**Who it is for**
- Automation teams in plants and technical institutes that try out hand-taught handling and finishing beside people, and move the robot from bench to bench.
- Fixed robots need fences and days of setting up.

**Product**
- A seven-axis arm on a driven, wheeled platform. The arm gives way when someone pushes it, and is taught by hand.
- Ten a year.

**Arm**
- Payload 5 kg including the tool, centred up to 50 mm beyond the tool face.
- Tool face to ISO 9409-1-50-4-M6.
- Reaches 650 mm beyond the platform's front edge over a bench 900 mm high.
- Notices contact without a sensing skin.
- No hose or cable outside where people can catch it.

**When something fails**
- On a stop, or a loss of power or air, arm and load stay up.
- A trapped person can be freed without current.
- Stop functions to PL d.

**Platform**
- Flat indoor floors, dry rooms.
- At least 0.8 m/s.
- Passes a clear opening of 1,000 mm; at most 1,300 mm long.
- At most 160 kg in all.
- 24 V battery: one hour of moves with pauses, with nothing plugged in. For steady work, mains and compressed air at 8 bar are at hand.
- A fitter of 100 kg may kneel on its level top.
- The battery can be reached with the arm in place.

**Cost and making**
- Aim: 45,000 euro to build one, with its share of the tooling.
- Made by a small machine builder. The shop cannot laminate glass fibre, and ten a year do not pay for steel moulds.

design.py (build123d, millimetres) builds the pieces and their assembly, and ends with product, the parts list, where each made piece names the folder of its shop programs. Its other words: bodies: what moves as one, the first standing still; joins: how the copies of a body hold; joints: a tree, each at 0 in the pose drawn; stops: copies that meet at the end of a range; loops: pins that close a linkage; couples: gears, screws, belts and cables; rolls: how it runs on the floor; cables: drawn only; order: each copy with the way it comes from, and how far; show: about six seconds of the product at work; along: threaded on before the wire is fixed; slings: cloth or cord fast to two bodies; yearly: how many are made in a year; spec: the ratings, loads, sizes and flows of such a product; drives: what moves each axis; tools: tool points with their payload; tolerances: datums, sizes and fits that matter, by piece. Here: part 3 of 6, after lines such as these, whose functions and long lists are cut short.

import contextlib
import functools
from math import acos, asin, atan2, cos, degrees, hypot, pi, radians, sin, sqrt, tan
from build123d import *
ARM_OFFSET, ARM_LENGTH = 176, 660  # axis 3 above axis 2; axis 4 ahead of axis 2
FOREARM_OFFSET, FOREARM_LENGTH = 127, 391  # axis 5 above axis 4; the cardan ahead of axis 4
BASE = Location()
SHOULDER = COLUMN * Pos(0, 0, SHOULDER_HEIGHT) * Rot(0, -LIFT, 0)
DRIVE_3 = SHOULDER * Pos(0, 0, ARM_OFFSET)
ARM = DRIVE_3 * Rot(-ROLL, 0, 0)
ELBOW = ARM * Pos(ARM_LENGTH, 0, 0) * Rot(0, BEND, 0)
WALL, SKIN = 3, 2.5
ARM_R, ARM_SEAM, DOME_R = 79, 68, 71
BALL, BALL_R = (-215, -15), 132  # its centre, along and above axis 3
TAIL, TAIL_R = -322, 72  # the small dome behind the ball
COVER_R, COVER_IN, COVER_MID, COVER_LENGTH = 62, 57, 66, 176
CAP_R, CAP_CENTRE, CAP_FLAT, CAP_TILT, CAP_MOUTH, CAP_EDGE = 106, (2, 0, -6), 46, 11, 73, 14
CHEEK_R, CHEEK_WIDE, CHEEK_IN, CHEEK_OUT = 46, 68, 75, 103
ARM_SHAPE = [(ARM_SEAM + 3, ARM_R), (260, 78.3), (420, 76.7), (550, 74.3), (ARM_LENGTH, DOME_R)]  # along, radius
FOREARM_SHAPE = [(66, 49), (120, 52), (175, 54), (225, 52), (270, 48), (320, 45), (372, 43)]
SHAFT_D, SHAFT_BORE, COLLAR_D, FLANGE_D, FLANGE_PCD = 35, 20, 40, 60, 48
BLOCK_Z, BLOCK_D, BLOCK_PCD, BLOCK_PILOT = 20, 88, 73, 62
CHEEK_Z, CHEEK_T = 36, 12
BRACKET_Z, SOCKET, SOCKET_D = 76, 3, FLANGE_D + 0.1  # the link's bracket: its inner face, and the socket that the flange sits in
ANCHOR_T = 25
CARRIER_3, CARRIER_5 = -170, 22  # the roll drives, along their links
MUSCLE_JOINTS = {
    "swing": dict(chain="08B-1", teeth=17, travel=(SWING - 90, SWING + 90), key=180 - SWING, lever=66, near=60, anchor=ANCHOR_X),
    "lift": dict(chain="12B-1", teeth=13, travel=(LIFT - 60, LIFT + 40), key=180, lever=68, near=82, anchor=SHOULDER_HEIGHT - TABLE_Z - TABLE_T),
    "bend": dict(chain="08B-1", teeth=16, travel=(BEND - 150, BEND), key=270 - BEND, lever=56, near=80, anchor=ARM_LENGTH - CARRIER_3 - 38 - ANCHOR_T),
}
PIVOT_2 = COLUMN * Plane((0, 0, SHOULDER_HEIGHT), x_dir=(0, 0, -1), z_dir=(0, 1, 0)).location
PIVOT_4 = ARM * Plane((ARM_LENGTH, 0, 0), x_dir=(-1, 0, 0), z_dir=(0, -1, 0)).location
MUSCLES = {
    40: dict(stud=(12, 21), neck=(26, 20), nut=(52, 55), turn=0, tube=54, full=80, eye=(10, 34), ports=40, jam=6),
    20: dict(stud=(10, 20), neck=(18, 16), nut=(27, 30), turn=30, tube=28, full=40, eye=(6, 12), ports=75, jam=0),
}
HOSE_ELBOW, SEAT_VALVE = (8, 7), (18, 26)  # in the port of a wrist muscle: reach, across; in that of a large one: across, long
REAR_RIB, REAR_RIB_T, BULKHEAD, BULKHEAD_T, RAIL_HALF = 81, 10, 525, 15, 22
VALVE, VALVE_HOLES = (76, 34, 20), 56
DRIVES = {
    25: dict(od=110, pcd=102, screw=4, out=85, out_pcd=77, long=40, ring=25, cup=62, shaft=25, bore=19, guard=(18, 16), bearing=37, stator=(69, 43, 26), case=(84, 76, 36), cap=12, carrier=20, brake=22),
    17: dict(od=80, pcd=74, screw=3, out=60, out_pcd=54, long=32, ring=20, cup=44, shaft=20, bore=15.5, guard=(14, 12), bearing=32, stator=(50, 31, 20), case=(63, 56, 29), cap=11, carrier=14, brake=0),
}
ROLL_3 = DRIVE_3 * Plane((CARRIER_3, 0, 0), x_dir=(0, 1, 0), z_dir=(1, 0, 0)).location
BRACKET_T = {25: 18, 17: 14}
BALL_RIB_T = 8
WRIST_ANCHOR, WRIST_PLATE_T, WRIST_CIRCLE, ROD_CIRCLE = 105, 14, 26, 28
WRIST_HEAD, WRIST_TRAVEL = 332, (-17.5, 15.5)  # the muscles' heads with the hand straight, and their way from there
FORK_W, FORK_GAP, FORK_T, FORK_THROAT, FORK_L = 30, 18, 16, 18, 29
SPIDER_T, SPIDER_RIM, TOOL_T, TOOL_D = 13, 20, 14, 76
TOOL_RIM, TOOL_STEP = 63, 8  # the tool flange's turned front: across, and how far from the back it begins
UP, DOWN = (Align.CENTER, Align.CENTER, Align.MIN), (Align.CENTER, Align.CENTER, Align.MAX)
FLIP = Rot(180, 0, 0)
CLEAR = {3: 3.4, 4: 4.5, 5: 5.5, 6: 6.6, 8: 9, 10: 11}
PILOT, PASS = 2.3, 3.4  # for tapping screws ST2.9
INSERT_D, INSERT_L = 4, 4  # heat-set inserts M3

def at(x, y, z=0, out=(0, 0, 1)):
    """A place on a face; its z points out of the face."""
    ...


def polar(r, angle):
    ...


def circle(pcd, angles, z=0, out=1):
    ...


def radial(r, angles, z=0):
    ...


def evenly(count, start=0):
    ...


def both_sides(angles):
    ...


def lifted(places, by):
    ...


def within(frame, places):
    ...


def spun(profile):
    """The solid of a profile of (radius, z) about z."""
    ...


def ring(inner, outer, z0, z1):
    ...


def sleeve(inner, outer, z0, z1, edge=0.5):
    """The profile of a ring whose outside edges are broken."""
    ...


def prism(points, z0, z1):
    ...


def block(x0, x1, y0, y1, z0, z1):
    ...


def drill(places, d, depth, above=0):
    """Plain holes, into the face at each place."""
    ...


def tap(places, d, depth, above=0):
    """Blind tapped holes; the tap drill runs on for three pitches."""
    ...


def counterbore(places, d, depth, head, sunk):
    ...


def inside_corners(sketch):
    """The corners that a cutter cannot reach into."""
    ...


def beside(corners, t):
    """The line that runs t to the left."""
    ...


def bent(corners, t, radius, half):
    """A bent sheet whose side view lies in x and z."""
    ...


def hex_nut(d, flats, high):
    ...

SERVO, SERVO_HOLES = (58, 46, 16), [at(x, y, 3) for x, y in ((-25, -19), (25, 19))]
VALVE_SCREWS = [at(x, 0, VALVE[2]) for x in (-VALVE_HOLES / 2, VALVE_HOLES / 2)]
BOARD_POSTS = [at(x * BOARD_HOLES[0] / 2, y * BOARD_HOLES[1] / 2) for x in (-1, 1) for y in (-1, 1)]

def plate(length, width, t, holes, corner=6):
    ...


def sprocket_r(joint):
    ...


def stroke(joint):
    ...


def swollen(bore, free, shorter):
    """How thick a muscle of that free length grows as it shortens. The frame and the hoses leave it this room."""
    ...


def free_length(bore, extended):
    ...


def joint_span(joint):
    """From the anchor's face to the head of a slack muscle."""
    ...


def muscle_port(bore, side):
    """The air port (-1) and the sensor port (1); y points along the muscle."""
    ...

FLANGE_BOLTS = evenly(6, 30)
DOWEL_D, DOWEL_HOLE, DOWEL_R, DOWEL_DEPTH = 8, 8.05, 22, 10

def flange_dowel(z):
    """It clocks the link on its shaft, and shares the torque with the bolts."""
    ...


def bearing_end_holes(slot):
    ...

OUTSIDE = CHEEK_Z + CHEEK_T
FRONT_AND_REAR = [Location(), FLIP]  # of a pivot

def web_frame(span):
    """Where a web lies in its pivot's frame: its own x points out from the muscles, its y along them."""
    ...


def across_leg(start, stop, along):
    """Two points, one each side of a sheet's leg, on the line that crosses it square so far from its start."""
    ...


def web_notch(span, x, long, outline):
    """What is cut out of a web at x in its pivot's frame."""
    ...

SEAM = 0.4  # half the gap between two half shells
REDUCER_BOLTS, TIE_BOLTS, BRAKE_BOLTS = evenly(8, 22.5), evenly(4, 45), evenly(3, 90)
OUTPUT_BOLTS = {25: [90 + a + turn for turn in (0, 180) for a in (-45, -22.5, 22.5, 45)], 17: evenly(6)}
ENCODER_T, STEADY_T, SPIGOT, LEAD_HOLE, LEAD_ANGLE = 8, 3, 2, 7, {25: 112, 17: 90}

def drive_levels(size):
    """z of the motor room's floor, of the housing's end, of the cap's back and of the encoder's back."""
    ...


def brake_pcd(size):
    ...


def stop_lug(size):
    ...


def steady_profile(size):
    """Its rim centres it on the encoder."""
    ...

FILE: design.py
def make_tube_steady(size):
    with BuildPart() as steady:
        add(spun(steady_profile(size)))
        drill(circle(brake_pcd(size), BRAKE_BOLTS, drive_levels(size)[3]), CLEAR[3], STEADY_T)
    return steady.part


def make_steady_bush(size):
    last, r = drive_levels(size)[3], DRIVES[size]["guard"][0] / 2
    return spun([(r + 0.04, last - STEADY_T - 1), (r + 4, last - STEADY_T - 1), (r + 4, last - STEADY_T), (r + 1.02, last - STEADY_T), (r + 1.02, last - 0.5), (r + 0.04, last - 0.5)])


def make_stator(size):
    (outside, inside, long), top = DRIVES[size]["stator"], drive_levels(size)[0] - 2
    with BuildPart() as stator:
        add(spun(sleeve(inside, outside - 0.04, top - long + 6, top)))
        add(ring(inside + 3, outside - 5, top - long, top - long + 6))
        with Locations((0, 0, top)), PolarLocations(inside / 2 + 2, 18):
            Box(6, 1.5, long - 6, align=DOWN, mode=Mode.SUBTRACT)
    return stator.part


def make_rotor_magnets(size):
    (_, inside, long), top = DRIVES[size]["stator"], drive_levels(size)[0] - 2
    return ring(DRIVES[size]["shaft"] + 3, inside - 1, top - long + 6, top)


def make_flexspline(size):
    d = DRIVES[size]
    with BuildPart() as hat:
        add(ring(d["cup"], d["od"], 0, 3))
        add(ring(d["cup"], d["cup"] + 1.2, 3, d["long"] - 3))
        drill(circle(d["pcd"], REDUCER_BOLTS, 3), CLEAR[d["screw"]], 3)
    return hat.part


def raceway(size, play):
    r, mid = DRIVES[size]["out"] / 2 + play, (3 + DRIVES[size]["ring"]) / 2
    return [(r, mid - 3), (r + 3, mid), (r, mid + 3)]


def make_output_bearing(size):
    """The crossed-roller bearing's outer ring."""
    d = DRIVES[size]
    with BuildPart() as outer:
        add(spun([(d["out"] / 2 + 0.05, 3), *raceway(size, 0.05), (d["out"] / 2 + 0.05, d["ring"]), (d["od"] / 2, d["ring"]), (d["od"] / 2, 3)]))
        drill(circle(d["pcd"], REDUCER_BOLTS, d["ring"]), CLEAR[d["screw"]], d["ring"])
    return outer.part


def output_holes(size):
    return circle(DRIVES[size]["out_pcd"], OUTPUT_BOLTS[size], DRIVES[size]["long"])


def make_circular_spline(size):
    """With the bearing's inner ring."""
    d = DRIVES[size]
    with BuildPart() as spline:
        add(spun([(d["cup"] / 2 + 0.65, 4), (d["out"] / 2, 4), *raceway(size, 0), (d["out"] / 2, d["long"]), (d["cup"] / 2 + 0.65, d["long"])]))
        drill(output_holes(size), d["screw"], 12)
    return spline.part


def make_wave_generator(size):
    d = DRIVES[size]
    bore, r, top = d["shaft"] / 2 - 0.02, d["cup"] / 2 - 0.05, d["long"] - 4
    return spun([(bore, top - 16), (bore + 4, top - 16), (bore + 4, top - 9), (r, top - 9), (r, top), (bore, top)])


def make_lip_seal(size):
    return spun(sleeve(DRIVES[size]["shaft"], DRIVES[size]["shaft"] + 8.2, SPIGOT - 4, SPIGOT))


def make_brake():
    back, thick = drive_levels(25)[2], DRIVES[25]["brake"]
    with BuildPart() as brake:
        add(ring(28, 60, back - thick, back))
        add(ring(0, 43, back - 8, back - 3), mode=Mode.SUBTRACT)
        drill(circle(brake_pcd(25), BRAKE_BOLTS, back), CLEAR[3], thick)
    return brake.part


def make_brake_disc():
    back, r = drive_levels(25)[2], DRIVES[25]["shaft"] / 2 - 0.02
    return spun([(r, back - 14), (13.8, back - 14), (13.8, back - 7.8), (21, back - 7.8), (21, back - 3.2), (r, back - 3.2)])


def make_encoder(size):
    last, r = drive_levels(size)[3], DRIVES[size]["shaft"] / 2
    with BuildPart() as encoder:
        add(ring(2 * r + 1, brake_pcd(size) + 6, last, last + ENCODER_T))
        add(ring(0, 2 * r + 11, last + 2, last + ENCODER_T), mode=Mode.SUBTRACT)
        drill(circle(brake_pcd(size), BRAKE_BOLTS, last, -1), CLEAR[3], ENCODER_T)
    return encoder.part


def make_encoder_ring(size):
    last = drive_levels(size)[3]
    return ring(DRIVES[size]["shaft"] + 0.04, DRIVES[size]["shaft"] + 10, last + 2.5, last + 7)


def carrier_holes(size):
    d = DRIVES[size]
    drill([at(0, 0)], d["cup"], d["carrier"])
    drill(circle(d["pcd"], REDUCER_BOLTS) + circle(d["case"][1], TIE_BOLTS), d["screw"], d["carrier"])


# ==== Shoulder
GROOVE = 3  # how deep a carrier sits in its bracket
CARRIER_BOLTS = {25: (-54, -32, -10, 12), 17: (-22, -3, 16)}
RIB_POSTS, RIB_GAP = circle(106, (90, 180, 270), -DRIVES[25]["carrier"], -1), 21
SPACER = (6, 10)  # tube: inside, outside
BALL_RIB_Z = BALL[0] - CARRIER_3
BALL_SCREW_ANGLES = evenly(8, 22.5)
TO_BALL = degrees(atan2(ARM_OFFSET + BALL[1], BALL[0]))
ALONG_COVER = Rot(0, -TO_BALL, 0)  # x from the shoulder's axis toward the ball
SHAFT_2, SHAFT_4 = (pivot * Rot(0, 0, MUSCLE_JOINTS[joint]["key"]) for pivot, joint in ((PIVOT_2, "lift"), (PIVOT_4, "bend")))
SHOULDER_FACE = BRACKET_Z + BRACKET_T[25]
COVER_SCREWS = [ALONG_COVER * at(0, SHOULDER_FACE, z, (0, 1, 0)) for z in (-39, 39)]
COVER_BACK_SCREWS = [ALONG_COVER * at(95, BRACKET_Z, z, (0, -1, 0)) for z in (-22, 22)]
SHOULDER_BOLTS = [at(CARRIER_3 - DRIVES[25]["carrier"] / 2, SHOULDER_FACE, ARM_OFFSET + y, (0, 1, 0)) for y in CARRIER_BOLTS[25]]
LINE_SLOT, BALL_SLOT, BALL_SLOT_END = 13, 84, 191


def make_shoulder_carrier():
    t, side = DRIVES[25]["carrier"], BRACKET_Z + GROOVE
    with BuildPart() as carrier:
        with BuildSketch(Plane.XY.offset(-t)):
            Circle(61)
            Polygon((0, -61), (side - 30, -64), (side, -64), (side, 22), (36, 49), align=None)
        extrude(amount=t)
        carrier_holes(25)
        drill(RIB_POSTS, 5, t)
        tap([at(side, y, -t / 2, (1, 0, 0)) for y in CARRIER_BOLTS[25]], 8, 17)
    return carrier.part


def groove(y, middle, wide, low, high):
    """The seat of a carrier in the face of its bracket."""
    with BuildSketch(Plane.XZ.offset(-y)) as seat:
        with Locations((middle, (low + high) / 2)):
            SlotCenterToCenter(high - low, wide + 0.1, rotation=90)
    return seat.sketch


def shoulder_groove():
    return groove(BRACKET_Z, SHOULDER_BOLTS[0].position.X, DRIVES[25]["carrier"], ARM_OFFSET - 86, ARM_OFFSET + 28)


def make_shoulder_bracket():
    t, thick = DRIVES[25]["carrier"], BRACKET_T[25]
    edge = lambda along, across: tuple((ALONG_COVER * Pos(along, 0, across)).position)[::2]
    with BuildPart() as bracket:
        with BuildSketch(Plane.XZ.offset(-SHOULDER_FACE)) as side:
            Circle(47)
            Polygon(edge(0, 38), edge(200, 38), (CARRIER_3 - t - 14, ARM_OFFSET - 68), (CARRIER_3 - t - 14, ARM_OFFSET + 26), (CARRIER_3 + 14, ARM_OFFSET + 26), edge(208, -38), edge(0, -38), align=None)
            fillet(side.vertices(), 7)
            with Locations(Rot(0, 0, TO_BALL) * Pos(95, 0)):
                SlotCenterToCenter(190, LINE_SLOT, mode=Mode.SUBTRACT)
            Circle(SHAFT_BORE / 2, mode=Mode.SUBTRACT)
        extrude(amount=thick)
        drill([at(0, BRACKET_Z, 0, (0, -1, 0))], SOCKET_D, SOCKET)
        extrude(shoulder_groove(), GROOVE, dir=(0, 1, 0), mode=Mode.SUBTRACT)
        drill(within(SHOULDER.inverse() * SHAFT_2, circle(FLANGE_PCD, FLANGE_BOLTS, SHOULDER_FACE)), CLEAR[6], thick)
        drill([SHOULDER.inverse() * SHAFT_2 * flange_dowel(SHOULDER_FACE)], DOWEL_HOLE, thick)
        drill(SHOULDER_BOLTS, CLEAR[8], thick)
        drill(COVER_SCREWS + COVER_BACK_SCREWS, 4, thick)
    return bracket.part


BALL_RIB = Pos(0, BALL[1], BALL_RIB_Z)
RIB_BACK = BALL_RIB_Z - BALL_RIB_T / 2
SHOULDER_SERVO, AIR_SPLIT = Pos(0, -88, RIB_BACK) * FLIP, Pos(0, 78, RIB_BACK) * FLIP
ELBOW_FUSE = Pos(0, BALL[1], RIB_BACK) * Rot(0, 0, BALL_SCREW_ANGLES[4]) * Pos(82, 0) * Rot(0, 0, 90) * FLIP
FORMED_PLAY, FORMED_OVER = 0.4, 0.35  # between a formed shell and the rib that carries it; how much thicker its wall may come out


def make_ball_rib():
    r = BALL_R - SKIN - FORMED_PLAY
    with BuildPart() as rib:
        with BuildSketch(Plane.XY.offset(RIB_BACK)) as face:
            with Locations([Pos(0, BALL[1]) * Rot(0, 0, a) for a in BALL_SCREW_ANGLES]):
                Rectangle(BALL_R, 12, align=(Align.MIN, Align.CENTER))
            with Locations((0, BALL[1])):
                Circle(r, mode=Mode.INTERSECT)
            Circle(62)
            for reach in (-98, 103):  # webs between the spokes, for the servo drive and the air split
                Polygon((0, BALL[1]), *[(side * reach * tan(radians(BALL_SCREW_ANGLES[0])), BALL[1] + reach) for side in (1, -1)], align=None)
            fillet(inside_corners(face.sketch_local), 5.5)
            Circle(DRIVES[25]["case"][0] / 2 + 2, mode=Mode.SUBTRACT)
            with Locations(polar(48, LEAD_ANGLE[25])):
                Circle(7, mode=Mode.SUBTRACT)  # room for the motor's lead
        extrude(amount=BALL_RIB_T)
        drill(lifted(RIB_POSTS, RIB_GAP + BALL_RIB_T), CLEAR[5], BALL_RIB_T)
        drill(within(SHOULDER_SERVO, SERVO_HOLES) + lifted([AIR_SPLIT, ELBOW_FUSE], 3), 3, BALL_RIB_T + 3)
        tap(within(BALL_RIB, radial(r, BALL_SCREW_ANGLES)), 3, 8, 1)
    return rib.part


def make_spacer(long):
    return ring(*SPACER, 0, long)


def make_air_split():
    with BuildPart() as fitting:
        Box(18, 14, 11, align=UP)
        with Locations([at(x, y, 6, (x, 0, 0)) for x, y in ((-9, 0), (9, -5.5), (9, 5.5))]):
            Cylinder(5, 12, align=UP)
        drill([at(0, 0, 11)], CLEAR[3], 11)
    return fitting.part


def make_elbow_fuse():
    return plate(36, 14, 11, [([at(0, 0)], CLEAR[3])], 2)


@functools.cache
def ball_body(inset):
    """Ball, tail and stub, about axis 3."""
    toward_tail = Vector(TAIL - BALL[0], 0, -BALL[1])
    with BuildPart() as ball:
        with BuildSketch(Plane((BALL[0], 0, BALL[1]), x_dir=toward_tail, z_dir=(0, 1, 0))) as side:
            Circle(BALL_R - inset)
            with Locations((toward_tail.length, 0)):
                Circle(TAIL_R - inset)
            fillet([v for v in side.vertices() if abs(v.Y) > 10], 6 + inset)
            split(bisect_by=Plane.XZ)
        revolve(axis=Axis((BALL[0], 0, BALL[1]), toward_tail))
        with Locations(Plane((BALL[0], 0, 0), x_dir=(0, 0, 1), z_dir=(1, 0, 0)).location):
            Cylinder(ARM_R - inset, ARM_SEAM + 20 - BALL[0], align=UP)
        fillet([e for e in ball.edges() if e.geom_type not in (GeomType.LINE, GeomType.CIRCLE) and BALL[0] < e.center().X < 0], 12 + inset)
    return ball.part


BALL_SCREWS = [DRIVE_3.inverse() * ROLL_3 * BALL_RIB * p for p in radial(BALL_R, BALL_SCREW_ANGLES)]
STRAPS = [Plane((x, 0, 0), x_dir=(0, up, 0), z_dir=(1, 0, 0)).location for x, up in ((ARM_SEAM - 12, 1), (ARM_SEAM - 12, -1), (-66, 1))]
STRAP_SCREWS = radial(ARM_R + 0.04, (72, 108))
STUB_SCREWS = [frame * p for frame in STRAPS for p in STRAP_SCREWS]


def ball_slot(play):
    """Where the bracket enters the ball."""
    with BuildSketch(Plane.XZ) as slot:
        with Locations(Pos(0, -ARM_OFFSET) * Rot(0, 0, TO_BALL) * Pos(BALL_SLOT_END - 52, 0)):
            RectangleRounded(104 - 2 * play, BALL_SLOT - 2 * play, 12)
    return slot.sketch


def ball_half(side):
    with BuildPart() as half:
        add(ball_body(0))
        add(ball_body(SKIN), mode=Mode.SUBTRACT)
        add(block(-500, ARM_SEAM, *sorted((side * SEAM, side * 200)), -200, 200), mode=Mode.INTERSECT)
    return half.part


def make_ball_shell(side):
    with BuildPart() as shell:
        add(ball_half(side))
        if side > 0:
            extrude(ball_slot(0), 2 * BALL_R, dir=(0, 1, 0), mode=Mode.SUBTRACT)
        drill([p for p in BALL_SCREWS + STUB_SCREWS if p.position.Y * side > 0], CLEAR[3], 5, 1)
    return shell.part


def make_seam_strap():
    r = ARM_R - SKIN - 0.02
    with BuildPart() as strap:
        add(ring(2 * r - 9, 2 * r, -8, 8))
        add(prism([(0, 0), polar(2 * r, 66), polar(2 * r, 114)], -8, 8), mode=Mode.INTERSECT)
        drill(STRAP_SCREWS, INSERT_D, 12)
    return strap.part

def capsule(r):
    with BuildPart() as part:
        with BuildSketch(Plane((0, COVER_MID, 0), x_dir=polar(1, TO_BALL)[:1] + (0,) + polar(1, TO_BALL)[1:], z_dir=(-sin(radians(TO_BALL)), 0, cos(radians(TO_BALL))))):
            with Locations((COVER_LENGTH / 2, 0)):
                SlotCenterToCenter(COVER_LENGTH, 2 * r)
            split(bisect_by=Plane.XZ)
        revolve(axis=Axis((0, COVER_MID, 0), (cos(radians(TO_BALL)), 0, sin(radians(TO_BALL)))))
    return part.part


COVER_SEAT = 12  # from the bracket to the heads of the cover's screws
COVER_BLEND, COVER_PLAY, BLEND_EDGE = 10, 0.8, 1  # the cover flows into the ball: radius, the gap under it, the thickness of its edge


def cover_blend():
    with BuildPart() as blend:
        add(capsule(COVER_R))
        with Locations((BALL[0], 0, ARM_OFFSET + BALL[1])):
            Sphere(BALL_R + COVER_PLAY + BLEND_EDGE, rotation=(0, 90 - TO_BALL, 0))
        fillet([e for e in blend.edges() if e.geom_type not in (GeomType.LINE, GeomType.CIRCLE)], COVER_BLEND)
        add(capsule(COVER_R + COVER_BLEND - 2), mode=Mode.INTERSECT)
    return blend.part


def make_shoulder_cover():  # parted from the ball, whose halves are formed over a plain tool
    with BuildPart() as cover:
        add(cover_blend())
        with BuildSketch(Plane.XZ.offset(-COVER_IN - 4)):  # the web up to the stub
            Polygon((COVER_R - 1, 0), (COVER_R + 2, ARM_OFFSET - 30), (-140, ARM_OFFSET - 30), (-140, 100), (0, 0), align=None)
        extrude(amount=4)
        add(capsule(COVER_R - SKIN), mode=Mode.SUBTRACT)
        add([(p * ring(0, 14, 0, 30)) & capsule(COVER_R - 1) for p in COVER_SCREWS])
        add(block(-400, 200, -100, COVER_IN, -200, 400), mode=Mode.SUBTRACT)
        add(Pos(0, 0, ARM_OFFSET) * ball_body(-COVER_PLAY), mode=Mode.SUBTRACT)
        counterbore(lifted(COVER_SCREWS, 40), 4, 40, 9, 40 - COVER_SEAT)
    return cover.part


def make_cover_back():
    with BuildPart() as back:
        with BuildSketch(Plane.XZ.offset(-COVER_IN)):
            with Locations(Rot(0, 0, TO_BALL) * Pos(COVER_LENGTH / 2, 0)):
                SlotCenterToCenter(COVER_LENGTH, 2 * COVER_R - 2)
            with Locations((BALL[0], ARM_OFFSET + BALL[1])):
                Circle(BALL_R + 2, mode=Mode.SUBTRACT)
            with Locations((0, ARM_OFFSET - ARM_R - 7)):
                Rectangle(600, 200, align=(Align.CENTER, Align.MIN), mode=Mode.SUBTRACT)
            with Locations(Rot(0, 0, TO_BALL) * Pos(120, 0)):
                Rectangle(120, BALL_SLOT - 4)
            Circle(FLANGE_D / 2 + 1, mode=Mode.SUBTRACT)
        extrude(amount=SKIN)
        add(Pos(0, 0, ARM_OFFSET) * ball_body(1), mode=Mode.SUBTRACT)
        add(Pos(0, 0, ARM_OFFSET) * (ball_half(1) & Solid.extrude(ball_slot(1).face(), (0, BRACKET_Z - 1, 0))))  # the tongue that shuts the ball's slot
        add([p * ring(0, 13, 0, BRACKET_Z - COVER_IN + 1) for p in COVER_BACK_SCREWS])
        counterbore(lifted(COVER_BACK_SCREWS, 30), 4, 30, 8, 18)
    return back.part


# ==== Upper arm
OUTPUT_3 = ARM * Plane((CARRIER_3, 0, 0), x_dir=(0, 1, 0), z_dir=(1, 0, 0)).location
ANCHOR_Z, POCKET_DEPTH = DRIVES[25]["long"] - SPIGOT, 14
RAIL_BOLTS, RAIL_BOLT_Z = (-37, -16, 16, 37), ANCHOR_Z + 14
RAIL_PINS, RAIL_PIN_D, RAIL_ROOT = (-48, 48), 6, 54  # two dowels take each rail's shear; the half width of its root
RAIL_L = ARM_LENGTH - CARRIER_3 - ANCHOR_Z - 3
RAIL_SCREWS = [at(ARM_LENGTH - CARRIER_3 - RAIL_BOLT_Z, y, OUTSIDE) for y in RAIL_BOLTS]
RAIL_DOWELS = [at(ARM_LENGTH - CARRIER_3 - RAIL_BOLT_Z, y, OUTSIDE) for y in RAIL_PINS]
BULKHEAD_SCREWS = [at(ARM_LENGTH - BULKHEAD, y, OUTSIDE) for y in (-11, 11)]
REAR_RIB_FEET = (-21, 21)
REAR_RIB_SCREWS = [at(ARM_LENGTH - REAR_RIB, y, CHEEK_Z, (0, 0, -1)) for y in REAR_RIB_FEET]
BEND_ROOM = round(swollen(40, free_length(40, joint_span("bend")), stroke("bend")) / 2 + 3)
RAIL_VALVES, RAIL_BOARD = [Pos(x, 0, OUTSIDE) for x in (222, 304, 386)], Pos(496, 0, OUTSIDE)
SHELL_SCREW_ANGLES = (67.5, 22.5, -22.5, -67.5)  # from the side
BULKHEAD_ANGLES = (67.5, 26, -26, -67.5)
DOME_X, TAB_T, TAB_ANGLE = ARM_LENGTH - 2, 4.2, 10
TAB_X = [REAR_RIB + k * (BULKHEAD - REAR_RIB) / 3 for k in (1, 2)]
# Two bent webs, over and under the muscles, close the rails to a tube
ARM_WEB_T, ARM_WEB_X, ARM_WEB_PITCH = 1.5, (190, 520), 62
ARM_WEB_HALF = [(RAIL_HALF, OUTSIDE + 1), (RAIL_HALF, CHEEK_Z + 0.5), (57.5, CHEEK_Z + 0.5)]
ARM_WEB = ARM_WEB_HALF + [(70.5, 0)] + [(y, -z) for y, z in ARM_WEB_HALF[::-1]]
ARM_WEB_SCREWS = [at(ARM_WEB_X[0] + 10 + k * ARM_WEB_PITCH, RAIL_HALF + ARM_WEB_T, side * (OUTSIDE - 4.5), (0, 1, 0)) for side in (-1, 1) for k in range(6)]


def line_pocket():
    """Where the hoses and cables turn out of the guard tube."""
    with BuildSketch(Plane.XY.offset(ANCHOR_Z + ANCHOR_T)) as pocket:
        SlotOverall(60, 20)
    return pocket.sketch


def make_arm_anchor():
    top = ANCHOR_Z + ANCHOR_T
    with BuildPart() as anchor:
        with BuildSketch(Plane.XY.offset(ANCHOR_Z)):
            RectangleRounded(2 * CHEEK_Z, 116, 5)
        extrude(amount=ANCHOR_T)
        drill([at(0, 0, ANCHOR_Z, (0, 0, -1))], DRIVES[25]["out"] + 0.02, SPIGOT)
        drill([at(0, 0, top)], DRIVES[25]["guard"][0] + 0.05, ANCHOR_T)
        extrude(line_pocket(), -POCKET_DEPTH, mode=Mode.SUBTRACT)
        counterbore(circle(DRIVES[25]["out_pcd"], OUTPUT_BOLTS[25], top), 4, ANCHOR_T, 7.5, 8)
        drill([at(0, side * sprocket_r("bend"), top) for side in (-1, 1)], 12, ANCHOR_T)
        tap([stop_lug(25)], 8, 14)
        tap([at(side * CHEEK_Z, y, RAIL_BOLT_Z, (side, 0, 0)) for side in (-1, 1) for y in RAIL_BOLTS], 6, 12)
        drill([at(side * CHEEK_Z, y, RAIL_BOLT_Z, (side, 0, 0)) for side in (-1, 1) for y in RAIL_PINS], RAIL_PIN_D - 0.02, CHEEK_T + 2)
    return anchor.part


def make_arm_rail():
    with BuildPart() as rail:
        with BuildSketch(Plane.XY.offset(CHEEK_Z)):
            Circle(BLOCK_D / 2)
            Polygon((0, -BLOCK_D / 2), (90, -27), (90, 27), (0, BLOCK_D / 2), align=None)
            side = [(60, 27), (100, 27), (125, RAIL_HALF), (RAIL_L - 260, RAIL_HALF), (RAIL_L - 55, 46), (RAIL_L - 22, RAIL_ROOT), (RAIL_L, RAIL_ROOT)]
            Polygon(*[(x, -y) for x, y in side], *side[::-1], align=None)
            with Locations((RAIL_L - 75, 0)):
                SlotOverall(96, 30, mode=Mode.SUBTRACT)
            with Locations((RAIL_BOARD.position.X, 0)):
                SlotOverall(90, 16, mode=Mode.SUBTRACT)
        extrude(amount=CHEEK_T)
        bearing_end_holes(112)
        counterbore(RAIL_SCREWS, 6, CHEEK_T, 11, 6.5)
        drill(RAIL_DOWELS, RAIL_PIN_D - 0.02, CHEEK_T)
        counterbore(BULKHEAD_SCREWS + REAR_RIB_SCREWS, 5, CHEEK_T, 9, 5.5)
        drill([v * s for v in RAIL_VALVES for s in VALVE_SCREWS], 4, VALVE[2] + CHEEK_T)
        drill(within(RAIL_BOARD, BOARD_POSTS), 3, CHEEK_T)
        tap([p for side in FRONT_AND_REAR for p in lifted(within(side, ARM_WEB_SCREWS), -ARM_WEB_T) if p.position.Z > 0], 4, 8)
    return rail.part


def make_arm_web():
    seen, edge = web_frame(ARM_WEB_X).inverse(), across_leg(*ARM_WEB[2:4], 21)
    with BuildPart() as web:
        add(bent(ARM_WEB, ARM_WEB_T, 1.5, (ARM_WEB_X[1] - ARM_WEB_X[0]) / 2))
        for x in TAB_X:  # room for the shells' tabs
            add(web_notch(ARM_WEB_X, ARM_LENGTH - x, 20, [*edge, (ARM_R, 0), *[(y, -z) for y, z in edge[::-1]]]), mode=Mode.SUBTRACT)
        drill(within(seen, ARM_WEB_SCREWS), CLEAR[4], ARM_WEB_T)
    return web.part


def shape_curve(rows, inset):
    return Edge.make_spline([(x, r - inset, 0) for x, r in rows])


def radius_at(rows, x):
    return shape_curve(rows, 0).intersect(Axis((x, 0, 0), (0, 1, 0)))[0].Y if rows[0][0] < x < rows[-1][0] else rows[-1][1]


def across(x):
    """The frame of a rib at x on a link: its z runs along the link, its x to the left."""
    return Plane((x, 0, 0), x_dir=(0, 1, 0), z_dir=(1, 0, 0)).location


def arm_radius(x):
    (x0, r0), (x1, r1) = next(pair for pair in zip(ARM_SHAPE, ARM_SHAPE[1:]) if x <= pair[1][0])
    return r0 + (r1 - r0) * (x - x0) / (x1 - x0)


def rib_radius(x, thick):
    return round(arm_radius(x + thick / 2) - SKIN - FORMED_PLAY, 1)


def make_bulkhead():  # only the muscles' heads come this far
    r = rib_radius(BULKHEAD, BULKHEAD_T)
    with BuildPart() as rib:
        with BuildSketch(Plane.XY.offset(-BULKHEAD_T / 2)) as face:
            Circle(r)
            with Locations((0, -sprocket_r("bend")), (0, sprocket_r("bend"))):
                Circle(33, mode=Mode.SUBTRACT)
            fillet(face.vertices().sort_by_distance((0, 0, 0))[:2], 2)
            with PolarLocations(CHEEK_Z, 2):
                RectangleRounded(ARM_R, 2 * RAIL_HALF + 7.6, 3.5, align=(Align.MIN, Align.CENTER), mode=Mode.SUBTRACT)
        extrude(amount=BULKHEAD_T)
        drill([at(side * CHEEK_Z, y, 0, (side, 0, 0)) for side in (-1, 1) for y in (-11, 11)], 5, 16)
        tap(radial(r, both_sides(BULKHEAD_ANGLES)), 3, 7, 1)
    return rib.part


def make_rear_rib():  # one on the outside of each rail, clear of the swollen muscles
    r = rib_radius(REAR_RIB, REAR_RIB_T)
    with BuildPart() as rib:
        with BuildSketch(Plane.XY.offset(-REAR_RIB_T / 2)) as face:
            Circle(r)
            wing = [(r, r), (22, r), (22, sprocket_r("bend") + BEND_ROOM - 5), (40, 56), (OUTSIDE, 36)]
            Polygon(*wing, *[(x, -y) for x, y in wing[::-1]], align=None, mode=Mode.INTERSECT)
            fillet(inside_corners(face.sketch_local), 12)
            with Locations((OUTSIDE, 0)):
                RectangleRounded(40, 30, 6, mode=Mode.SUBTRACT)  # hoses and cables pass here
        extrude(amount=REAR_RIB_T)
        tap([at(OUTSIDE, y, 0, (-1, 0, 0)) for y in REAR_RIB_FEET], 5, 11)
        drill(radial(r, SHELL_SCREW_ANGLES[::3]), 3, 14, 1)
        tap(radial(r, SHELL_SCREW_ANGLES[1:3]), 3, 7, 1)
    return rib.part


def arm_screws(side):
    rings = ((REAR_RIB, SHELL_SCREW_ANGLES), (BULKHEAD, BULKHEAD_ANGLES))
    return [across(x) * p for x, angles in rings for p in radial(arm_radius(x) + FORMED_OVER, [a + 90 - side * 90 for a in angles])]


def seam_tabs():
    """Under both long seams: two between the ribs, and one under the dome. A tab's z points out through the seam, its y to the left."""
    tops = [Pos(x, 0, arm_radius(x)) for x in TAB_X] + [Pos(DOME_X, 0, 0) * Rot(0, 13, 0) * Pos(0, 0, DOME_R)]
    return tops + [FLIP * p * Rot(0, 0, 180) for p in tops]


TAB_SCREW = Pos(0, 0, -DOME_R) * Rot(TAB_ANGLE, 0, 0) * Pos(0, 0, DOME_R)
SEAM_SCREWS = [tab * TAB_SCREW * Pos(0, 0, (FORMED_OVER + 0.05) * (tab.position.X < DOME_X)) for tab in seam_tabs()]


def make_seam_tab():  # bonded into the left shell
    with BuildPart() as tab:
        with Locations(Pos(0, 0, -DOME_R) * Rot(0, 90, 0)):
            Sphere(DOME_R - SKIN - 0.02)
            Sphere(DOME_R - SKIN - TAB_T, mode=Mode.SUBTRACT)
        Box(14, 36, 30, mode=Mode.INTERSECT)
        drill([TAB_SCREW], INSERT_D, 10)
    return tab.part


@functools.cache
def arm_body(inset):
    centre, r = DOME_X, DOME_R - inset
    with BuildPart() as arm:
        with BuildSketch():
            with BuildLine():
                dome = CenterArc((centre, 0), r, 0, 88.3)
                rows = [(x, radius - inset) for x, radius in ARM_SHAPE[:-1]]
                Polyline(dome @ 0, (ARM_SEAM - 9, 0), (ARM_SEAM - 9, rows[0][1]), *rows[1:], dome @ 1)
            make_face()
        revolve(axis=Axis.X)
    return Rot(90, 0, 0) * arm.part


def make_arm_shell(side, start=ARM_SHAPE[0][0], stop=ARM_LENGTH + DOME_R):
    """The right half is parted across the elbow's flange: with the elbow in place, its long piece swings out at the rear and is drawn back."""
    with BuildPart() as shell:
        add(arm_body(0))
        add(arm_body(SKIN), mode=Mode.SUBTRACT)
        add(block(start, stop, *sorted((side * SEAM, side * 200)), -200, 200), mode=Mode.INTERSECT)
        if side < 0:
            drill([at(ARM_LENGTH, -ARM_R, 0, (0, -1, 0))], FLANGE_D + 3, 40)
            drill(SEAM_SCREWS, PASS, 5, 1)
        drill(arm_screws(side), CLEAR[3], 5, 1)
    return shell.part


# ==== Elbow
ELBOW_FACE, ELBOW_HALF = BRACKET_Z + BRACKET_T[17], 36
ELBOW_BOLTS = [at(CARRIER_5 - DRIVES[17]["carrier"] / 2, -ELBOW_FACE, FOREARM_OFFSET + y, (0, -1, 0)) for y in CARRIER_BOLTS[17]]
CAP_BOSSES = [(50, 35), (24, 57)]
ELBOW_SERVO = Pos(0, 58, -DRIVES[17]["carrier"]) * FLIP
CAP_SEAT = 12  # from the carrier to the heads of the cap's screws


def elbow_groove():
    return groove(-BRACKET_Z, ELBOW_BOLTS[0].position.X, DRIVES[17]["carrier"], FOREARM_OFFSET - 29, FOREARM_OFFSET + 26)


def make_elbow_bracket():
    thick = BRACKET_T[17]
    with BuildPart() as bracket:
        with BuildSketch(Plane.XZ.offset(BRACKET_Z)) as side:
            Polygon((-ELBOW_HALF, 0), (ELBOW_HALF, 0), (31, FOREARM_OFFSET + 25), (-10, FOREARM_OFFSET + 25), (-24, FOREARM_OFFSET - 10), align=None)
            fillet(side.vertices().sort_by(Axis.Y)[2:], 7)
            Circle(ELBOW_HALF)
            with Locations((0, 64)):
                SlotCenterToCenter(128, LINE_SLOT, rotation=90, mode=Mode.SUBTRACT)
            Circle(SHAFT_BORE / 2, mode=Mode.SUBTRACT)
        extrude(amount=thick)
        drill([at(0, -BRACKET_Z, 0, (0, 1, 0))], SOCKET_D, SOCKET)
        extrude(elbow_groove(), GROOVE, dir=(0, -1, 0), mode=Mode.SUBTRACT)
        drill(within(ELBOW.inverse() * SHAFT_4, circle(FLANGE_PCD, FLANGE_BOLTS, ELBOW_FACE)), CLEAR[6], thick)
        drill([ELBOW.inverse() * SHAFT_4 * flange_dowel(ELBOW_FACE)], DOWEL_HOLE, thick)
        counterbore(ELBOW_BOLTS, 6, thick, 11, 6)
    return bracket.part


def make_elbow_carrier():
    t, side = DRIVES[17]["carrier"], BRACKET_Z + GROOVE
    with BuildPart() as carrier:
        with BuildSketch(Plane.XY.offset(-t)) as face:
            Polygon((-side, -28), (-20, -40), (20, -40), (42, -18), (58, 36), (31, 82), (-31, 82), (-58, 40), (-side, 23), align=None)
            fillet([v for v in face.vertices() if v.X > 1 - side], 6)
        extrude(amount=t)
        carrier_holes(17)
        drill([at(way * x, y) for x, y in CAP_BOSSES for way in (-1, 1)], 4, t)
        drill(within(ELBOW_SERVO, SERVO_HOLES), 3, t + 3)
        tap([at(-side, y, -t / 2, (-1, 0, 0)) for y in CARRIER_BOLTS[17]], 6, 13)
    return carrier.part


CAP_FACE = Plane(Rot(0, CAP_TILT, 0) * Pos(0, 0, -CAP_FLAT))  # the cap's flat side, toward the upper arm


@functools.cache
def cap_body(inset):
    with BuildPart() as cap:
        with Locations(CAP_CENTRE):
            Sphere(CAP_R - inset, rotation=(0, CAP_TILT, 0))
        split(bisect_by=CAP_FACE.offset(inset))
        split(bisect_by=Plane.YZ.offset(CAP_MOUTH - inset), keep=Keep.BOTTOM)
        fillet([e for f in cap.faces().filter_by(GeomType.PLANE) for e in f.edges()], CAP_EDGE - inset)
    return cap.part


def cheek_outline(inset):
    """Seen along axis 4: it widens from that axis toward the cap."""
    lean = degrees(asin((CHEEK_WIDE - CHEEK_R) / (FOREARM_OFFSET - 8)))
    with BuildSketch() as outline:
        with BuildLine():
            low, high = CenterArc((0, 0), CHEEK_R - inset, 180 + lean, 180 - 2 * lean), CenterArc((0, FOREARM_OFFSET - 8), CHEEK_WIDE - inset, -lean, 180 + 2 * lean)
            Line(low @ 1, high @ 0)
            Line(high @ 1, low @ 0)
        make_face()
    return outline.sketch


def cheek_body(inset, past=0):
    with BuildPart() as cheek:
        with BuildSketch(Plane((0, past - CHEEK_IN, -FOREARM_OFFSET), x_dir=(1, 0, 0), z_dir=(0, -1, 0))):
            add(cheek_outline(inset))
        extrude(amount=CHEEK_OUT - CHEEK_IN - inset + past)
        fillet(cheek.edges().group_by(Axis.Y)[0], 22 - inset)
    return cheek.part


def cap_screws(side):
    return [at(CARRIER_5 + CAP_SEAT, side * y, z, (1, 0, 0)) for y, z in CAP_BOSSES]


def make_cap_half(side):
    tongue = lambda play: block(-ELBOW_HALF - 3 + play, ELBOW_HALF + 3 - play, -CHEEK_IN - 1 + 2 * play, 1, -CAP_R, -20)
    with BuildPart() as half:
        add(cap_body(0))
        if side < 0:
            add(cheek_body(0))
            add(cheek_body(SKIN, 1), mode=Mode.SUBTRACT)
        add(cap_body(SKIN), mode=Mode.SUBTRACT)
        if side < 0:
            add([block(-200, 200, -SEAM, 200, -300, 200), tongue(0)], mode=Mode.SUBTRACT)
        else:  # with the tongue that shuts the other half under the bracket
            add(block(-200, 200, -200, SEAM, -300, 200) - tongue(0.6), mode=Mode.SUBTRACT)
        add([p * ring(0, 12, -CAP_SEAT, CAP_MOUTH - 1 - CARRIER_5 - CAP_SEAT) for p in cap_screws(side)])
        counterbore(lifted(cap_screws(side), 50), 4, 50 + CAP_SEAT, 8, 50)
        drill([at(CAP_MOUTH, 0, 0, (1, 0, 0))], 2 * FOREARM_SHAPE[0][1] + 4, 6, 1)
    return half.part


def make_cheek_back():
    rise = lambda x: FOREARM_OFFSET - (CAP_FLAT + 1) / cos(radians(CAP_TILT)) - x * tan(radians(CAP_TILT))
    with BuildPart() as back:
        with BuildSketch(Plane.XZ.offset(BRACKET_Z - 2)):
            add(cheek_outline(SKIN + 0.5))
            Polygon((-CAP_R, -CAP_R), (CAP_R, -CAP_R), (CAP_R, rise(CAP_R)), (-CAP_R, rise(-CAP_R)), align=None, mode=Mode.INTERSECT)
            Circle(FLANGE_D / 2 + 1, mode=Mode.SUBTRACT)
        extrude(amount=2)
    return back.part


# ==== Forearm and wrist
MUSCLE_ANGLES, POST_ANGLES, POST_PCD = (90, 220, 320), evenly(3, 30), 67  # so that pitch and yaw ask the same stroke
FLANGE_5 = DRIVES[17]["long"] - SPIGOT, DRIVES[17]["long"] + 8
POST_GAP = WRIST_ANCHOR - WRIST_PLATE_T - CARRIER_5 - FLANGE_5[1]
FOREARM_FLANGE = [(30.51, FLANGE_5[0]), (41.5, FLANGE_5[0]), (41.5, FLANGE_5[1]), (7.025, FLANGE_5[1]), (7.025, DRIVES[17]["long"]), (30.01, DRIVES[17]["long"]), (30.01, FLANGE_5[0] + 0.5)]
SPIDER_X = FOREARM_LENGTH - FORK_L - SPIDER_T
# A hexagon bar with a flange welded to each end carries the roll's torque; each flange sits in a recess, and two pressed dowels leave it no play
SUPPORT_FLATS, SUPPORT_SPIGOT, SUPPORT_FLANGE, SPIDER_RECESS = 14, 13, (30, 6), 10
SUPPORT_L, RECESS_D = SPIDER_X - WRIST_ANCHOR + SUPPORT_FLANGE[1] + SPIDER_RECESS, SUPPORT_FLANGE[0] + 0.05
ANCHOR_R, SPIDER_R = 47.5, 39.5
ANCHOR_SCREW_ANGLES, SPIDER_SCREW_Z = (30, -30), SPIDER_RIM - 3.5
FORK_DOWELS, FORK_DOWEL_D, FORK_DOWEL_IN = ((-10.5, -3.5), (10.5, 3.5)), 5, 5
SUPPORT_DOWEL_L = WRIST_PLATE_T
CARDAN_PINS, BUSH_WALL = {"Pitch": 8, "Yaw": 5}, 1  # pin and block: the thick pin slides in, and the thin one is pressed through it and locks it
CUFF_SEAT, BEAD = (40.5, 8), 1  # radius, length; the bead that a tie sits behind
CLOTH, FOLDS, FOLD_R, TIE = 0.6, 6, (37, 42.5), (1.2, 3.6)  # the cuff: 80 of cloth between its seats, where full yaw asks 68
TIE_GROOVE = (TOOL_D - 3, 1, 7)  # in the tool flange: across, from, to
TIE_SEATS = {"Forearm": (CUFF_SEAT[0], FOREARM_SHAPE[-1][0] + 3), "Hand": (TIE_GROOVE[0] / 2, FOREARM_LENGTH + FORK_L + sum(TIE_GROOVE[1:]) / 2)}  # radius, along
ANCHOR_DISC = [(CLEAR[8] / 2, -WRIST_PLATE_T), (ANCHOR_R, -WRIST_PLATE_T), (ANCHOR_R, 0), (RECESS_D / 2 + 0.5, 0), (RECESS_D / 2, -0.5), (RECESS_D / 2, -SUPPORT_FLANGE[1]), (CLEAR[8] / 2, -SUPPORT_FLANGE[1])]
SPIDER_DISC = [(RECESS_D / 2 + 0.5, 0), (SPIDER_R - 0.5, 0), (SPIDER_R, 0.5), (SPIDER_R, SPIDER_RIM - 0.5), (SPIDER_R - 0.5, SPIDER_RIM), (SPIDER_R - 4, SPIDER_RIM), (SPIDER_R - 4, SPIDER_T),
               (CLEAR[6] / 2, SPIDER_T), (CLEAR[6] / 2, SPIDER_RECESS), (RECESS_D / 2, SPIDER_RECESS), (RECESS_D / 2, 0.5)]
SUPPORT_END = [(0, 0), (SUPPORT_SPIGOT / 2 - 0.5, 0), (SUPPORT_SPIGOT / 2, 0.5), (SUPPORT_SPIGOT / 2, SUPPORT_FLANGE[1]), (SUPPORT_FLATS / sqrt(3) + 0.02, SUPPORT_FLANGE[1])]
SUPPORT_ROD = SUPPORT_END + [(r, SUPPORT_L - z) for r, z in SUPPORT_END[::-1]]
SUPPORT_DISC = sleeve(SUPPORT_SPIGOT + 0.05, SUPPORT_FLANGE[0], 0, SUPPORT_FLANGE[1])
SPIDER_LEADS = circle(60, (25, 270), SPIDER_T)


def make_forearm_flange():
    with BuildPart() as flange:
        add(spun(FOREARM_FLANGE))
        drill(circle(DRIVES[17]["out_pcd"], OUTPUT_BOLTS[17], FLANGE_5[1]), CLEAR[3], 10)
        drill(circle(POST_PCD, POST_ANGLES, FLANGE_5[1]), 5, 10)
        drill([stop_lug(17)], 6, 10)
    return flange.part


def hexagon(flats, z0, z1):
    return prism([polar(flats / sqrt(3), a) for a in evenly(6)], z0, z1)


def make_wrist_anchor():
    elbows = [(Rot(0, 0, a) * Pos(WRIST_CIRCLE, 0) * muscle_port(20, -1) * Pos(0, 0, HOSE_ELBOW[0])).position for a in MUSCLE_ANGLES]
    with BuildPart() as anchor:
        add(spun(ANCHOR_DISC))
        drill([at(x, y) for x, y in FORK_DOWELS], FORK_DOWEL_D - 0.02, WRIST_PLATE_T)
        drill(circle(POST_PCD, POST_ANGLES), CLEAR[5], WRIST_PLATE_T)
        drill(circle(2 * WRIST_CIRCLE, MUSCLE_ANGLES), MUSCLES[20]["stud"][0] + 0.2, WRIST_PLATE_T)
        drill([at(p.X, p.Y) for p in elbows] + [at(-elbows[0].X, elbows[0].Y)], 10.2, WRIST_PLATE_T)  # three hoses, and the sensors' cable
        tap(radial(ANCHOR_R, both_sides(ANCHOR_SCREW_ANGLES), -WRIST_PLATE_T / 2), 3, 7, 1)
    return anchor.part


def make_wrist_support():
    with BuildPart() as rod:
        add(hexagon(SUPPORT_FLATS, 0, SUPPORT_L))
        add(spun(SUPPORT_ROD), mode=Mode.INTERSECT)
        tap([at(0, 0, 0, (0, 0, -1))], 8, 18)
        tap([at(0, 0, SUPPORT_L)], 6, 14)
    return rod.part


def make_support_flange():
    with BuildPart() as flange:
        add(spun(SUPPORT_DISC))
        drill([at(x, y, SUPPORT_FLANGE[1]) for x, y in FORK_DOWELS], FORK_DOWEL_D - 0.02, SUPPORT_FLANGE[1])
    return flange.part


def make_wrist_spider():
    with BuildPart() as spider:
        add(spun(SPIDER_DISC))
        drill(circle(2 * WRIST_CIRCLE, MUSCLE_ANGLES, SPIDER_T), 18, SPIDER_T)
        drill(SPIDER_LEADS, LEAD_HOLE, SPIDER_T)
        drill([at(x, y, SPIDER_T) for x, y in FORK_DOWELS], FORK_DOWEL_D - 0.02, SPIDER_T)
        drill(radial(SPIDER_R, both_sides(SHELL_SCREW_ANGLES), SPIDER_SCREW_Z), 3, 6, 1)
    return spider.part


ENCODER_SCREW = at(FORK_W / 2, 0, -FORK_THROAT + 6, (1, 0, 0))


def make_cardan_fork(axis):
    with BuildPart() as fork:
        with BuildSketch(Plane.YZ):
            Circle(FORK_T / 2)
            Rectangle(FORK_T, FORK_L, align=(Align.CENTER, Align.MAX))
        extrude(amount=FORK_W / 2, both=True)
        add(block(-FORK_GAP / 2, FORK_GAP / 2, -FORK_T, FORK_T, -FORK_THROAT, FORK_T), mode=Mode.SUBTRACT)
        drill([at(FORK_W / 2, 0, 0, (1, 0, 0))], CARDAN_PINS[axis] + 2 * BUSH_WALL, FORK_W)
        counterbore([at(0, 0, -FORK_THROAT)], 6, FORK_L, 11, 6.5)
        drill([at(x, y, -FORK_L, (0, 0, -1)) for x, y in FORK_DOWELS], FORK_DOWEL_D + 0.02, FORK_DOWEL_IN + 1)
        drill([ENCODER_SCREW], 3, (FORK_W - FORK_GAP) / 2)
    return fork.part


CROSS, CROSS_T = FORK_GAP - 0.2, 14
PITCH_PIN = sleeve(0, CARDAN_PINS["Pitch"], 0, FORK_W)
PIN_SLOT = (2, 1.5)  # wide, deep: it lies along the cross hole, which a screwdriver turns into line


def make_cardan_cross():
    with BuildPart() as cross:
        Box(CROSS, CROSS, CROSS_T)
        chamfer(cross.edges().filter_by(Axis.Z), 3)
        drill(radial(CROSS / 2, [0]), CARDAN_PINS["Pitch"] + 0.02, CROSS)
        drill(radial(CROSS / 2, [90]), CARDAN_PINS["Yaw"] - 0.02, CROSS)
    return cross.part


def make_pitch_pin():
    with BuildPart() as pin:
        add(spun(PITCH_PIN))
        drill(radial(CARDAN_PINS["Pitch"] / 2, [0], FORK_W / 2), CARDAN_PINS["Yaw"] + 0.1, CARDAN_PINS["Pitch"] + 1, 1)
        Box(FORK_W, *PIN_SLOT, align=UP, mode=Mode.SUBTRACT)
    return pin.part


def make_cardan_bush(axis):
    return ring(CARDAN_PINS[axis] + 0.04, CARDAN_PINS[axis] + 2 * BUSH_WALL + 0.03, 0, (FORK_W - FORK_GAP) / 2)


ENCODER_MAGNET = (4, 2)  # magnetised across, and bonded to the end of its pin; the encoder's recess centres on it


def make_wrist_encoder():
    with BuildPart() as encoder:
        add(ring(0, 12, 0, 5))
        add(block(-3.5, 3.5, -16, -4, 0, 1.5))
        add([ring(0, ENCODER_MAGNET[0] + 0.1, 0, ENCODER_MAGNET[1] + 0.5), ring(0, CARDAN_PINS["Pitch"] + 1, 0, 0.5)], mode=Mode.SUBTRACT)
        drill([at(0, ENCODER_SCREW.position.Z, 1.5)], CLEAR[3], 1.5)
    return encoder.part


TOOL_FLANGE = [(0, 0), (TOOL_D / 2 - 0.5, 0), (TOOL_D / 2, 0.5), (TOOL_D / 2, TOOL_STEP - 0.5), (TOOL_D / 2 - 0.5, TOOL_STEP), (TOOL_RIM / 2, TOOL_STEP), (TOOL_RIM / 2, TOOL_T - 0.5), (TOOL_RIM / 2 - 0.5, TOOL_T), (16.25, TOOL_T), (15.75, TOOL_T - 0.5), (15.75, TOOL_T - 6), (0, TOOL_T - 6)]
TOOL_PIN = 155  # the pattern is turned to miss the links' studs


def make_tool_flange():  # ISO 9409-1-50-4-M6
    with BuildPart() as flange:
        add(spun(TOOL_FLANGE))
        add(ring(TIE_GROOVE[0], TOOL_D, *TIE_GROOVE[1:]), mode=Mode.SUBTRACT)
        drill([at(0, 0, TOOL_T)] + circle(50, evenly(4, TOOL_PIN + 45), TOOL_T), 6, TOOL_T)
        drill(circle(50, [TOOL_PIN], TOOL_T), 6.01, TOOL_T)
        tap(circle(2 * ROD_CIRCLE, MUSCLE_ANGLES, 0, -1), 6, 6.5)  # these threads end behind the turned front, where they would have 0.5 of wall
        drill([at(x, y, TOOL_T) for y, x in FORK_DOWELS], FORK_DOWEL_D - 0.02, TOOL_T)
    return flange.part


# A pull link: at the muscle, where it tilts little, an axial ball joint with a deep socket; at the hand a pinned universal joint
BALL_D, MUSCLE_STUD, LINK_D, LINK_PIN, LINK_GAP, LINK_AHEAD = 10, 13, 13, 3, 7, 7  # LINK_AHEAD: that joint, ahead of the cardan
ROD_L = hypot(FOREARM_LENGTH + LINK_AHEAD - WRIST_HEAD - MUSCLE_STUD, ROD_CIRCLE - WRIST_CIRCLE)


def make_ball_stud():
    with BuildPart() as stud:
        add(spun([(0, -9), (3, -9), (3, 4), (2.4, 6), (2.4, MUSCLE_STUD), (0, MUSCLE_STUD)]))
        add(hex_nut(0, 11, 4))
        with Locations((0, 0, MUSCLE_STUD)):
            Sphere(BALL_D / 2)
    return stud.part


def link_yoke():
    """Its pin lies along x, its hub toward -z."""
    with BuildPart() as yoke:
        with BuildSketch(Plane.YZ):
            with Locations((0, -5)):
                SlotCenterToCenter(10, 5, rotation=90)
            Circle(LINK_PIN / 2 + 0.05, mode=Mode.SUBTRACT)
        extrude(amount=LINK_D, both=True)
        Box(LINK_GAP, LINK_D, 3 * LINK_D, mode=Mode.SUBTRACT)
        Cylinder(LINK_D / 2, 3 * LINK_D, mode=Mode.INTERSECT)
        add(ring(0, LINK_D, -15, -8))
    return yoke.part


def make_link_cross():
    with BuildPart() as cross:
        Box(LINK_GAP - 0.1, LINK_GAP - 0.1, 5)
        for turn in ((90, 0, 0), (0, 90, 0)):
            Cylinder(LINK_PIN / 2, LINK_D, rotation=turn)
    return cross.part


def make_hand_stud():
    high = FORK_L - LINK_AHEAD
    with BuildPart() as stud:
        add(ring(0, 6, -6, high - 10))
        add(hex_nut(0, 10, 5))
        add(Pos(0, 0, high) * link_yoke())
    return stud.part


def make_pull_rod():
    with BuildPart() as rod:
        add(spun([(0, -3), (5.8, -3), (6.8, -1), (6.8, 4), (3, 9), (3, ROD_L - 10), (0, ROD_L - 10)]))
        Sphere(BALL_D / 2 + 0.04, mode=Mode.SUBTRACT)
        add(Pos(0, 0, ROD_L) * Rot(0, 0, 90) * link_yoke())
    return rod.part


CUFF_LIP = [(CUFF_SEAT[0] + BEAD * up, FOREARM_SHAPE[-1][0] + x) for up, x in ((0, 0), (0, 5.5), (1, 6.5), (1, CUFF_SEAT[1]))]


def forearm_screws(side):
    rings = ((WRIST_ANCHOR - WRIST_PLATE_T / 2, ANCHOR_SCREW_ANGLES), (SPIDER_X + SPIDER_SCREW_Z, SHELL_SCREW_ANGLES))
    return [across(x) * p for x, angles in rings for p in radial(radius_at(FOREARM_SHAPE, x) - 0.2, [a if side > 0 else 180 - a for a in angles])]


@functools.cache
def make_left_forearm_shell():
    (end, mouth), lip = FOREARM_SHAPE[-1], CUFF_SEAT[0] - 1.5
    with BuildPart() as shell:
        with BuildSketch():
            with BuildLine():
                Spline(FOREARM_SHAPE)
                Spline([(x, r - SKIN) for x, r in FOREARM_SHAPE[:-1]] + [(end - 2.5, mouth - SKIN)])
                Polyline((end, mouth), *[(x, r) for r, x in CUFF_LIP], (end + CUFF_SEAT[1], lip), (end - 2.5, lip), (end - 2.5, mouth - SKIN))
                Line(FOREARM_SHAPE[0], (FOREARM_SHAPE[0][0], FOREARM_SHAPE[0][1] - SKIN))
            make_face()
        revolve(axis=Axis.X)
        add(across(WRIST_ANCHOR) * ring(2 * ANCHOR_R + 0.2, 2 * ANCHOR_R + 4, -WRIST_PLATE_T, 0))  # seats on the two ribs
        add(across(SPIDER_X) * ring(2 * SPIDER_R + 0.2, 2 * SPIDER_R + 5, 1, SPIDER_RIM + 1))
        split(bisect_by=Plane.ZX.offset(SEAM))
        drill(forearm_screws(1), CLEAR[3], 6)
        drill(lifted(forearm_screws(1), 2), 6.2, 2)
    return shell.part


def make_right_forearm_shell():
    with BuildPart() as shell:
        add(mirror(make_left_forearm_shell(), Plane.XZ, mode=Mode.PRIVATE))
    return shell.part


def make_wrist_cuff():
    """Cloth, gathered in folds between the lip of the shells and the tool flange."""
    start, hand = CUFF_LIP[-1][1] + 0.5, FOREARM_LENGTH + FORK_L
    run = (hand - start) / (2 * FOLDS + 1)
    folds = [(FOLD_R[(k + 1) % 2], start + run * k) for k in range(1, 2 * FOLDS + 1)]
    floor, low, high = TIE_GROOVE
    seat = [(TOOL_D, 0), (TOOL_D, low + 0.1), (floor, low + 0.5), (floor, high - 0.5), (TOOL_D, high - 0.1), (TOOL_D, TOOL_STEP)]
    inside = [*CUFF_LIP[:-1], (CUFF_LIP[-1][0], start), *folds, *[(d / 2, hand + z) for d, z in seat]]
    return spun(inside + beside(inside, -CLOTH)[::-1])


def make_cuff_tie(seat):
    """Its head lies underneath."""
    r = TIE_SEATS[seat][0] + CLOTH
    with BuildPart() as tie:
        add(ring(2 * r, 2 * (r + TIE[0]), -TIE[1] / 2, TIE[1] / 2))
        add(Rot(0, 0, -75) * block(r + 1, r + 6, -3, 3, -2.5, 2.5))
    return tie.part


# ==== Where each piece goes, and in what order
PLACES, BODIES, JOINS, JOINTS, COUPLES, LOOPS, SLINGS, STOPS = {}, {"platform": []}, [], [], [], [], [], []
STEPS, CABLES, MUSCLE_OF = [[]], [], {}
X, Y, Z = Vector(1, 0, 0), Vector(0, 1, 0), Vector(0, 0, 1)


def point(frame, *offset):
    return [round(c, 4) for c in (frame * Pos(*offset or (0, 0, 0))).position]


def turned(frame, way):
    return [round(c, 6) for c in (frame * Pos(way)).position - frame.position]


def place(name, body, where):
    """Names a new copy of a piece."""
    PLACES.setdefault(name, []).append(where)
    BODIES.setdefault(body, []).append(f"{name}-{len(PLACES[name])}")
    return BODIES[body][-1]


def step(names, frame=BASE, *moves):
    """The moves lead from the copies' place outward."""
    way = {"path": [turned(frame, m) for m in moves]} if len(moves) > 1 else {"from": turned(frame, moves[0].normalized()), "travel": round(moves[0].length)} if moves else {}
    STEPS[-1].append({"put": names, **way})
    return names


def put(name, body, where, *moves):
    return step([place(name, body, where)], where, *moves)[0]


def put_each(name, body, places, travel=45):
    """Screws and the like, each along its own axis; those that point the same way share a step."""
    batches = {}
    for p in places:
        batches.setdefault(tuple(turned(p, Z)), []).append(p)
    return [n for batch in batches.values() for n in step([place(name, body, p) for p in batch], batch[0], travel * Z)]

def put_unit(parts, where, *moves):
    """The parts of one bought unit: name, body and, if it has one, a place of its own."""
    return step([place(name, body, own[0] if own else where) for name, body, *own in parts], where, *moves)


@contextlib.contextmanager
def aside(group, frame, *moves):
    """What is built on the bench, and then fitted as one."""
    STEPS.append([])
    yield
    steps = STEPS.pop()
    STEPS[0].append({"group": group, "steps": steps})
    step([f"@{group}"], frame, *moves)


def join(how, first, *others):
    JOINS.extend([first, other, how] for other in others)


def joint(name, kind, on, moves, frame, axis=Z, travel=None, **more):
    JOINTS.append({"name": name, "type": kind, "on": on, "moves": moves, "at": point(frame), "axis": turned(frame, axis), **({"range": list(travel)} if travel else {}), **more})


def put_bearing(name, turning, fixed, housing, where, move):
    join("press", housing, put_unit([(f"{name} inner", turning), (f"{name} outer", fixed)], where, move)[1])


def put_with_nuts(name, where, d, seats, move):
    """A bracket of the platform, with its clinch nuts pressed in."""
    with aside(f"{name.lower()} {len(PLACES.get(name, [])) + 1}", where, move):
        bracket = put(name, "platform", where)
        join("press", bracket, *put_each(f"Clinch nut M{d}", "platform", within(where, seats), 8))
    return bracket


def put_with_inserts(name, body, where, screws, move):
    """A printed piece under a shell, with a threaded insert melted in for each screw."""
    with aside(f"{name.lower()} {len(PLACES.get(name, [])) + 1}", where, move):
        holder = put(name, body, where)
        join("press", holder, *put_each("Seam insert", body, lifted(within(where, screws), -SKIN - 0.1), 8))
    return holder
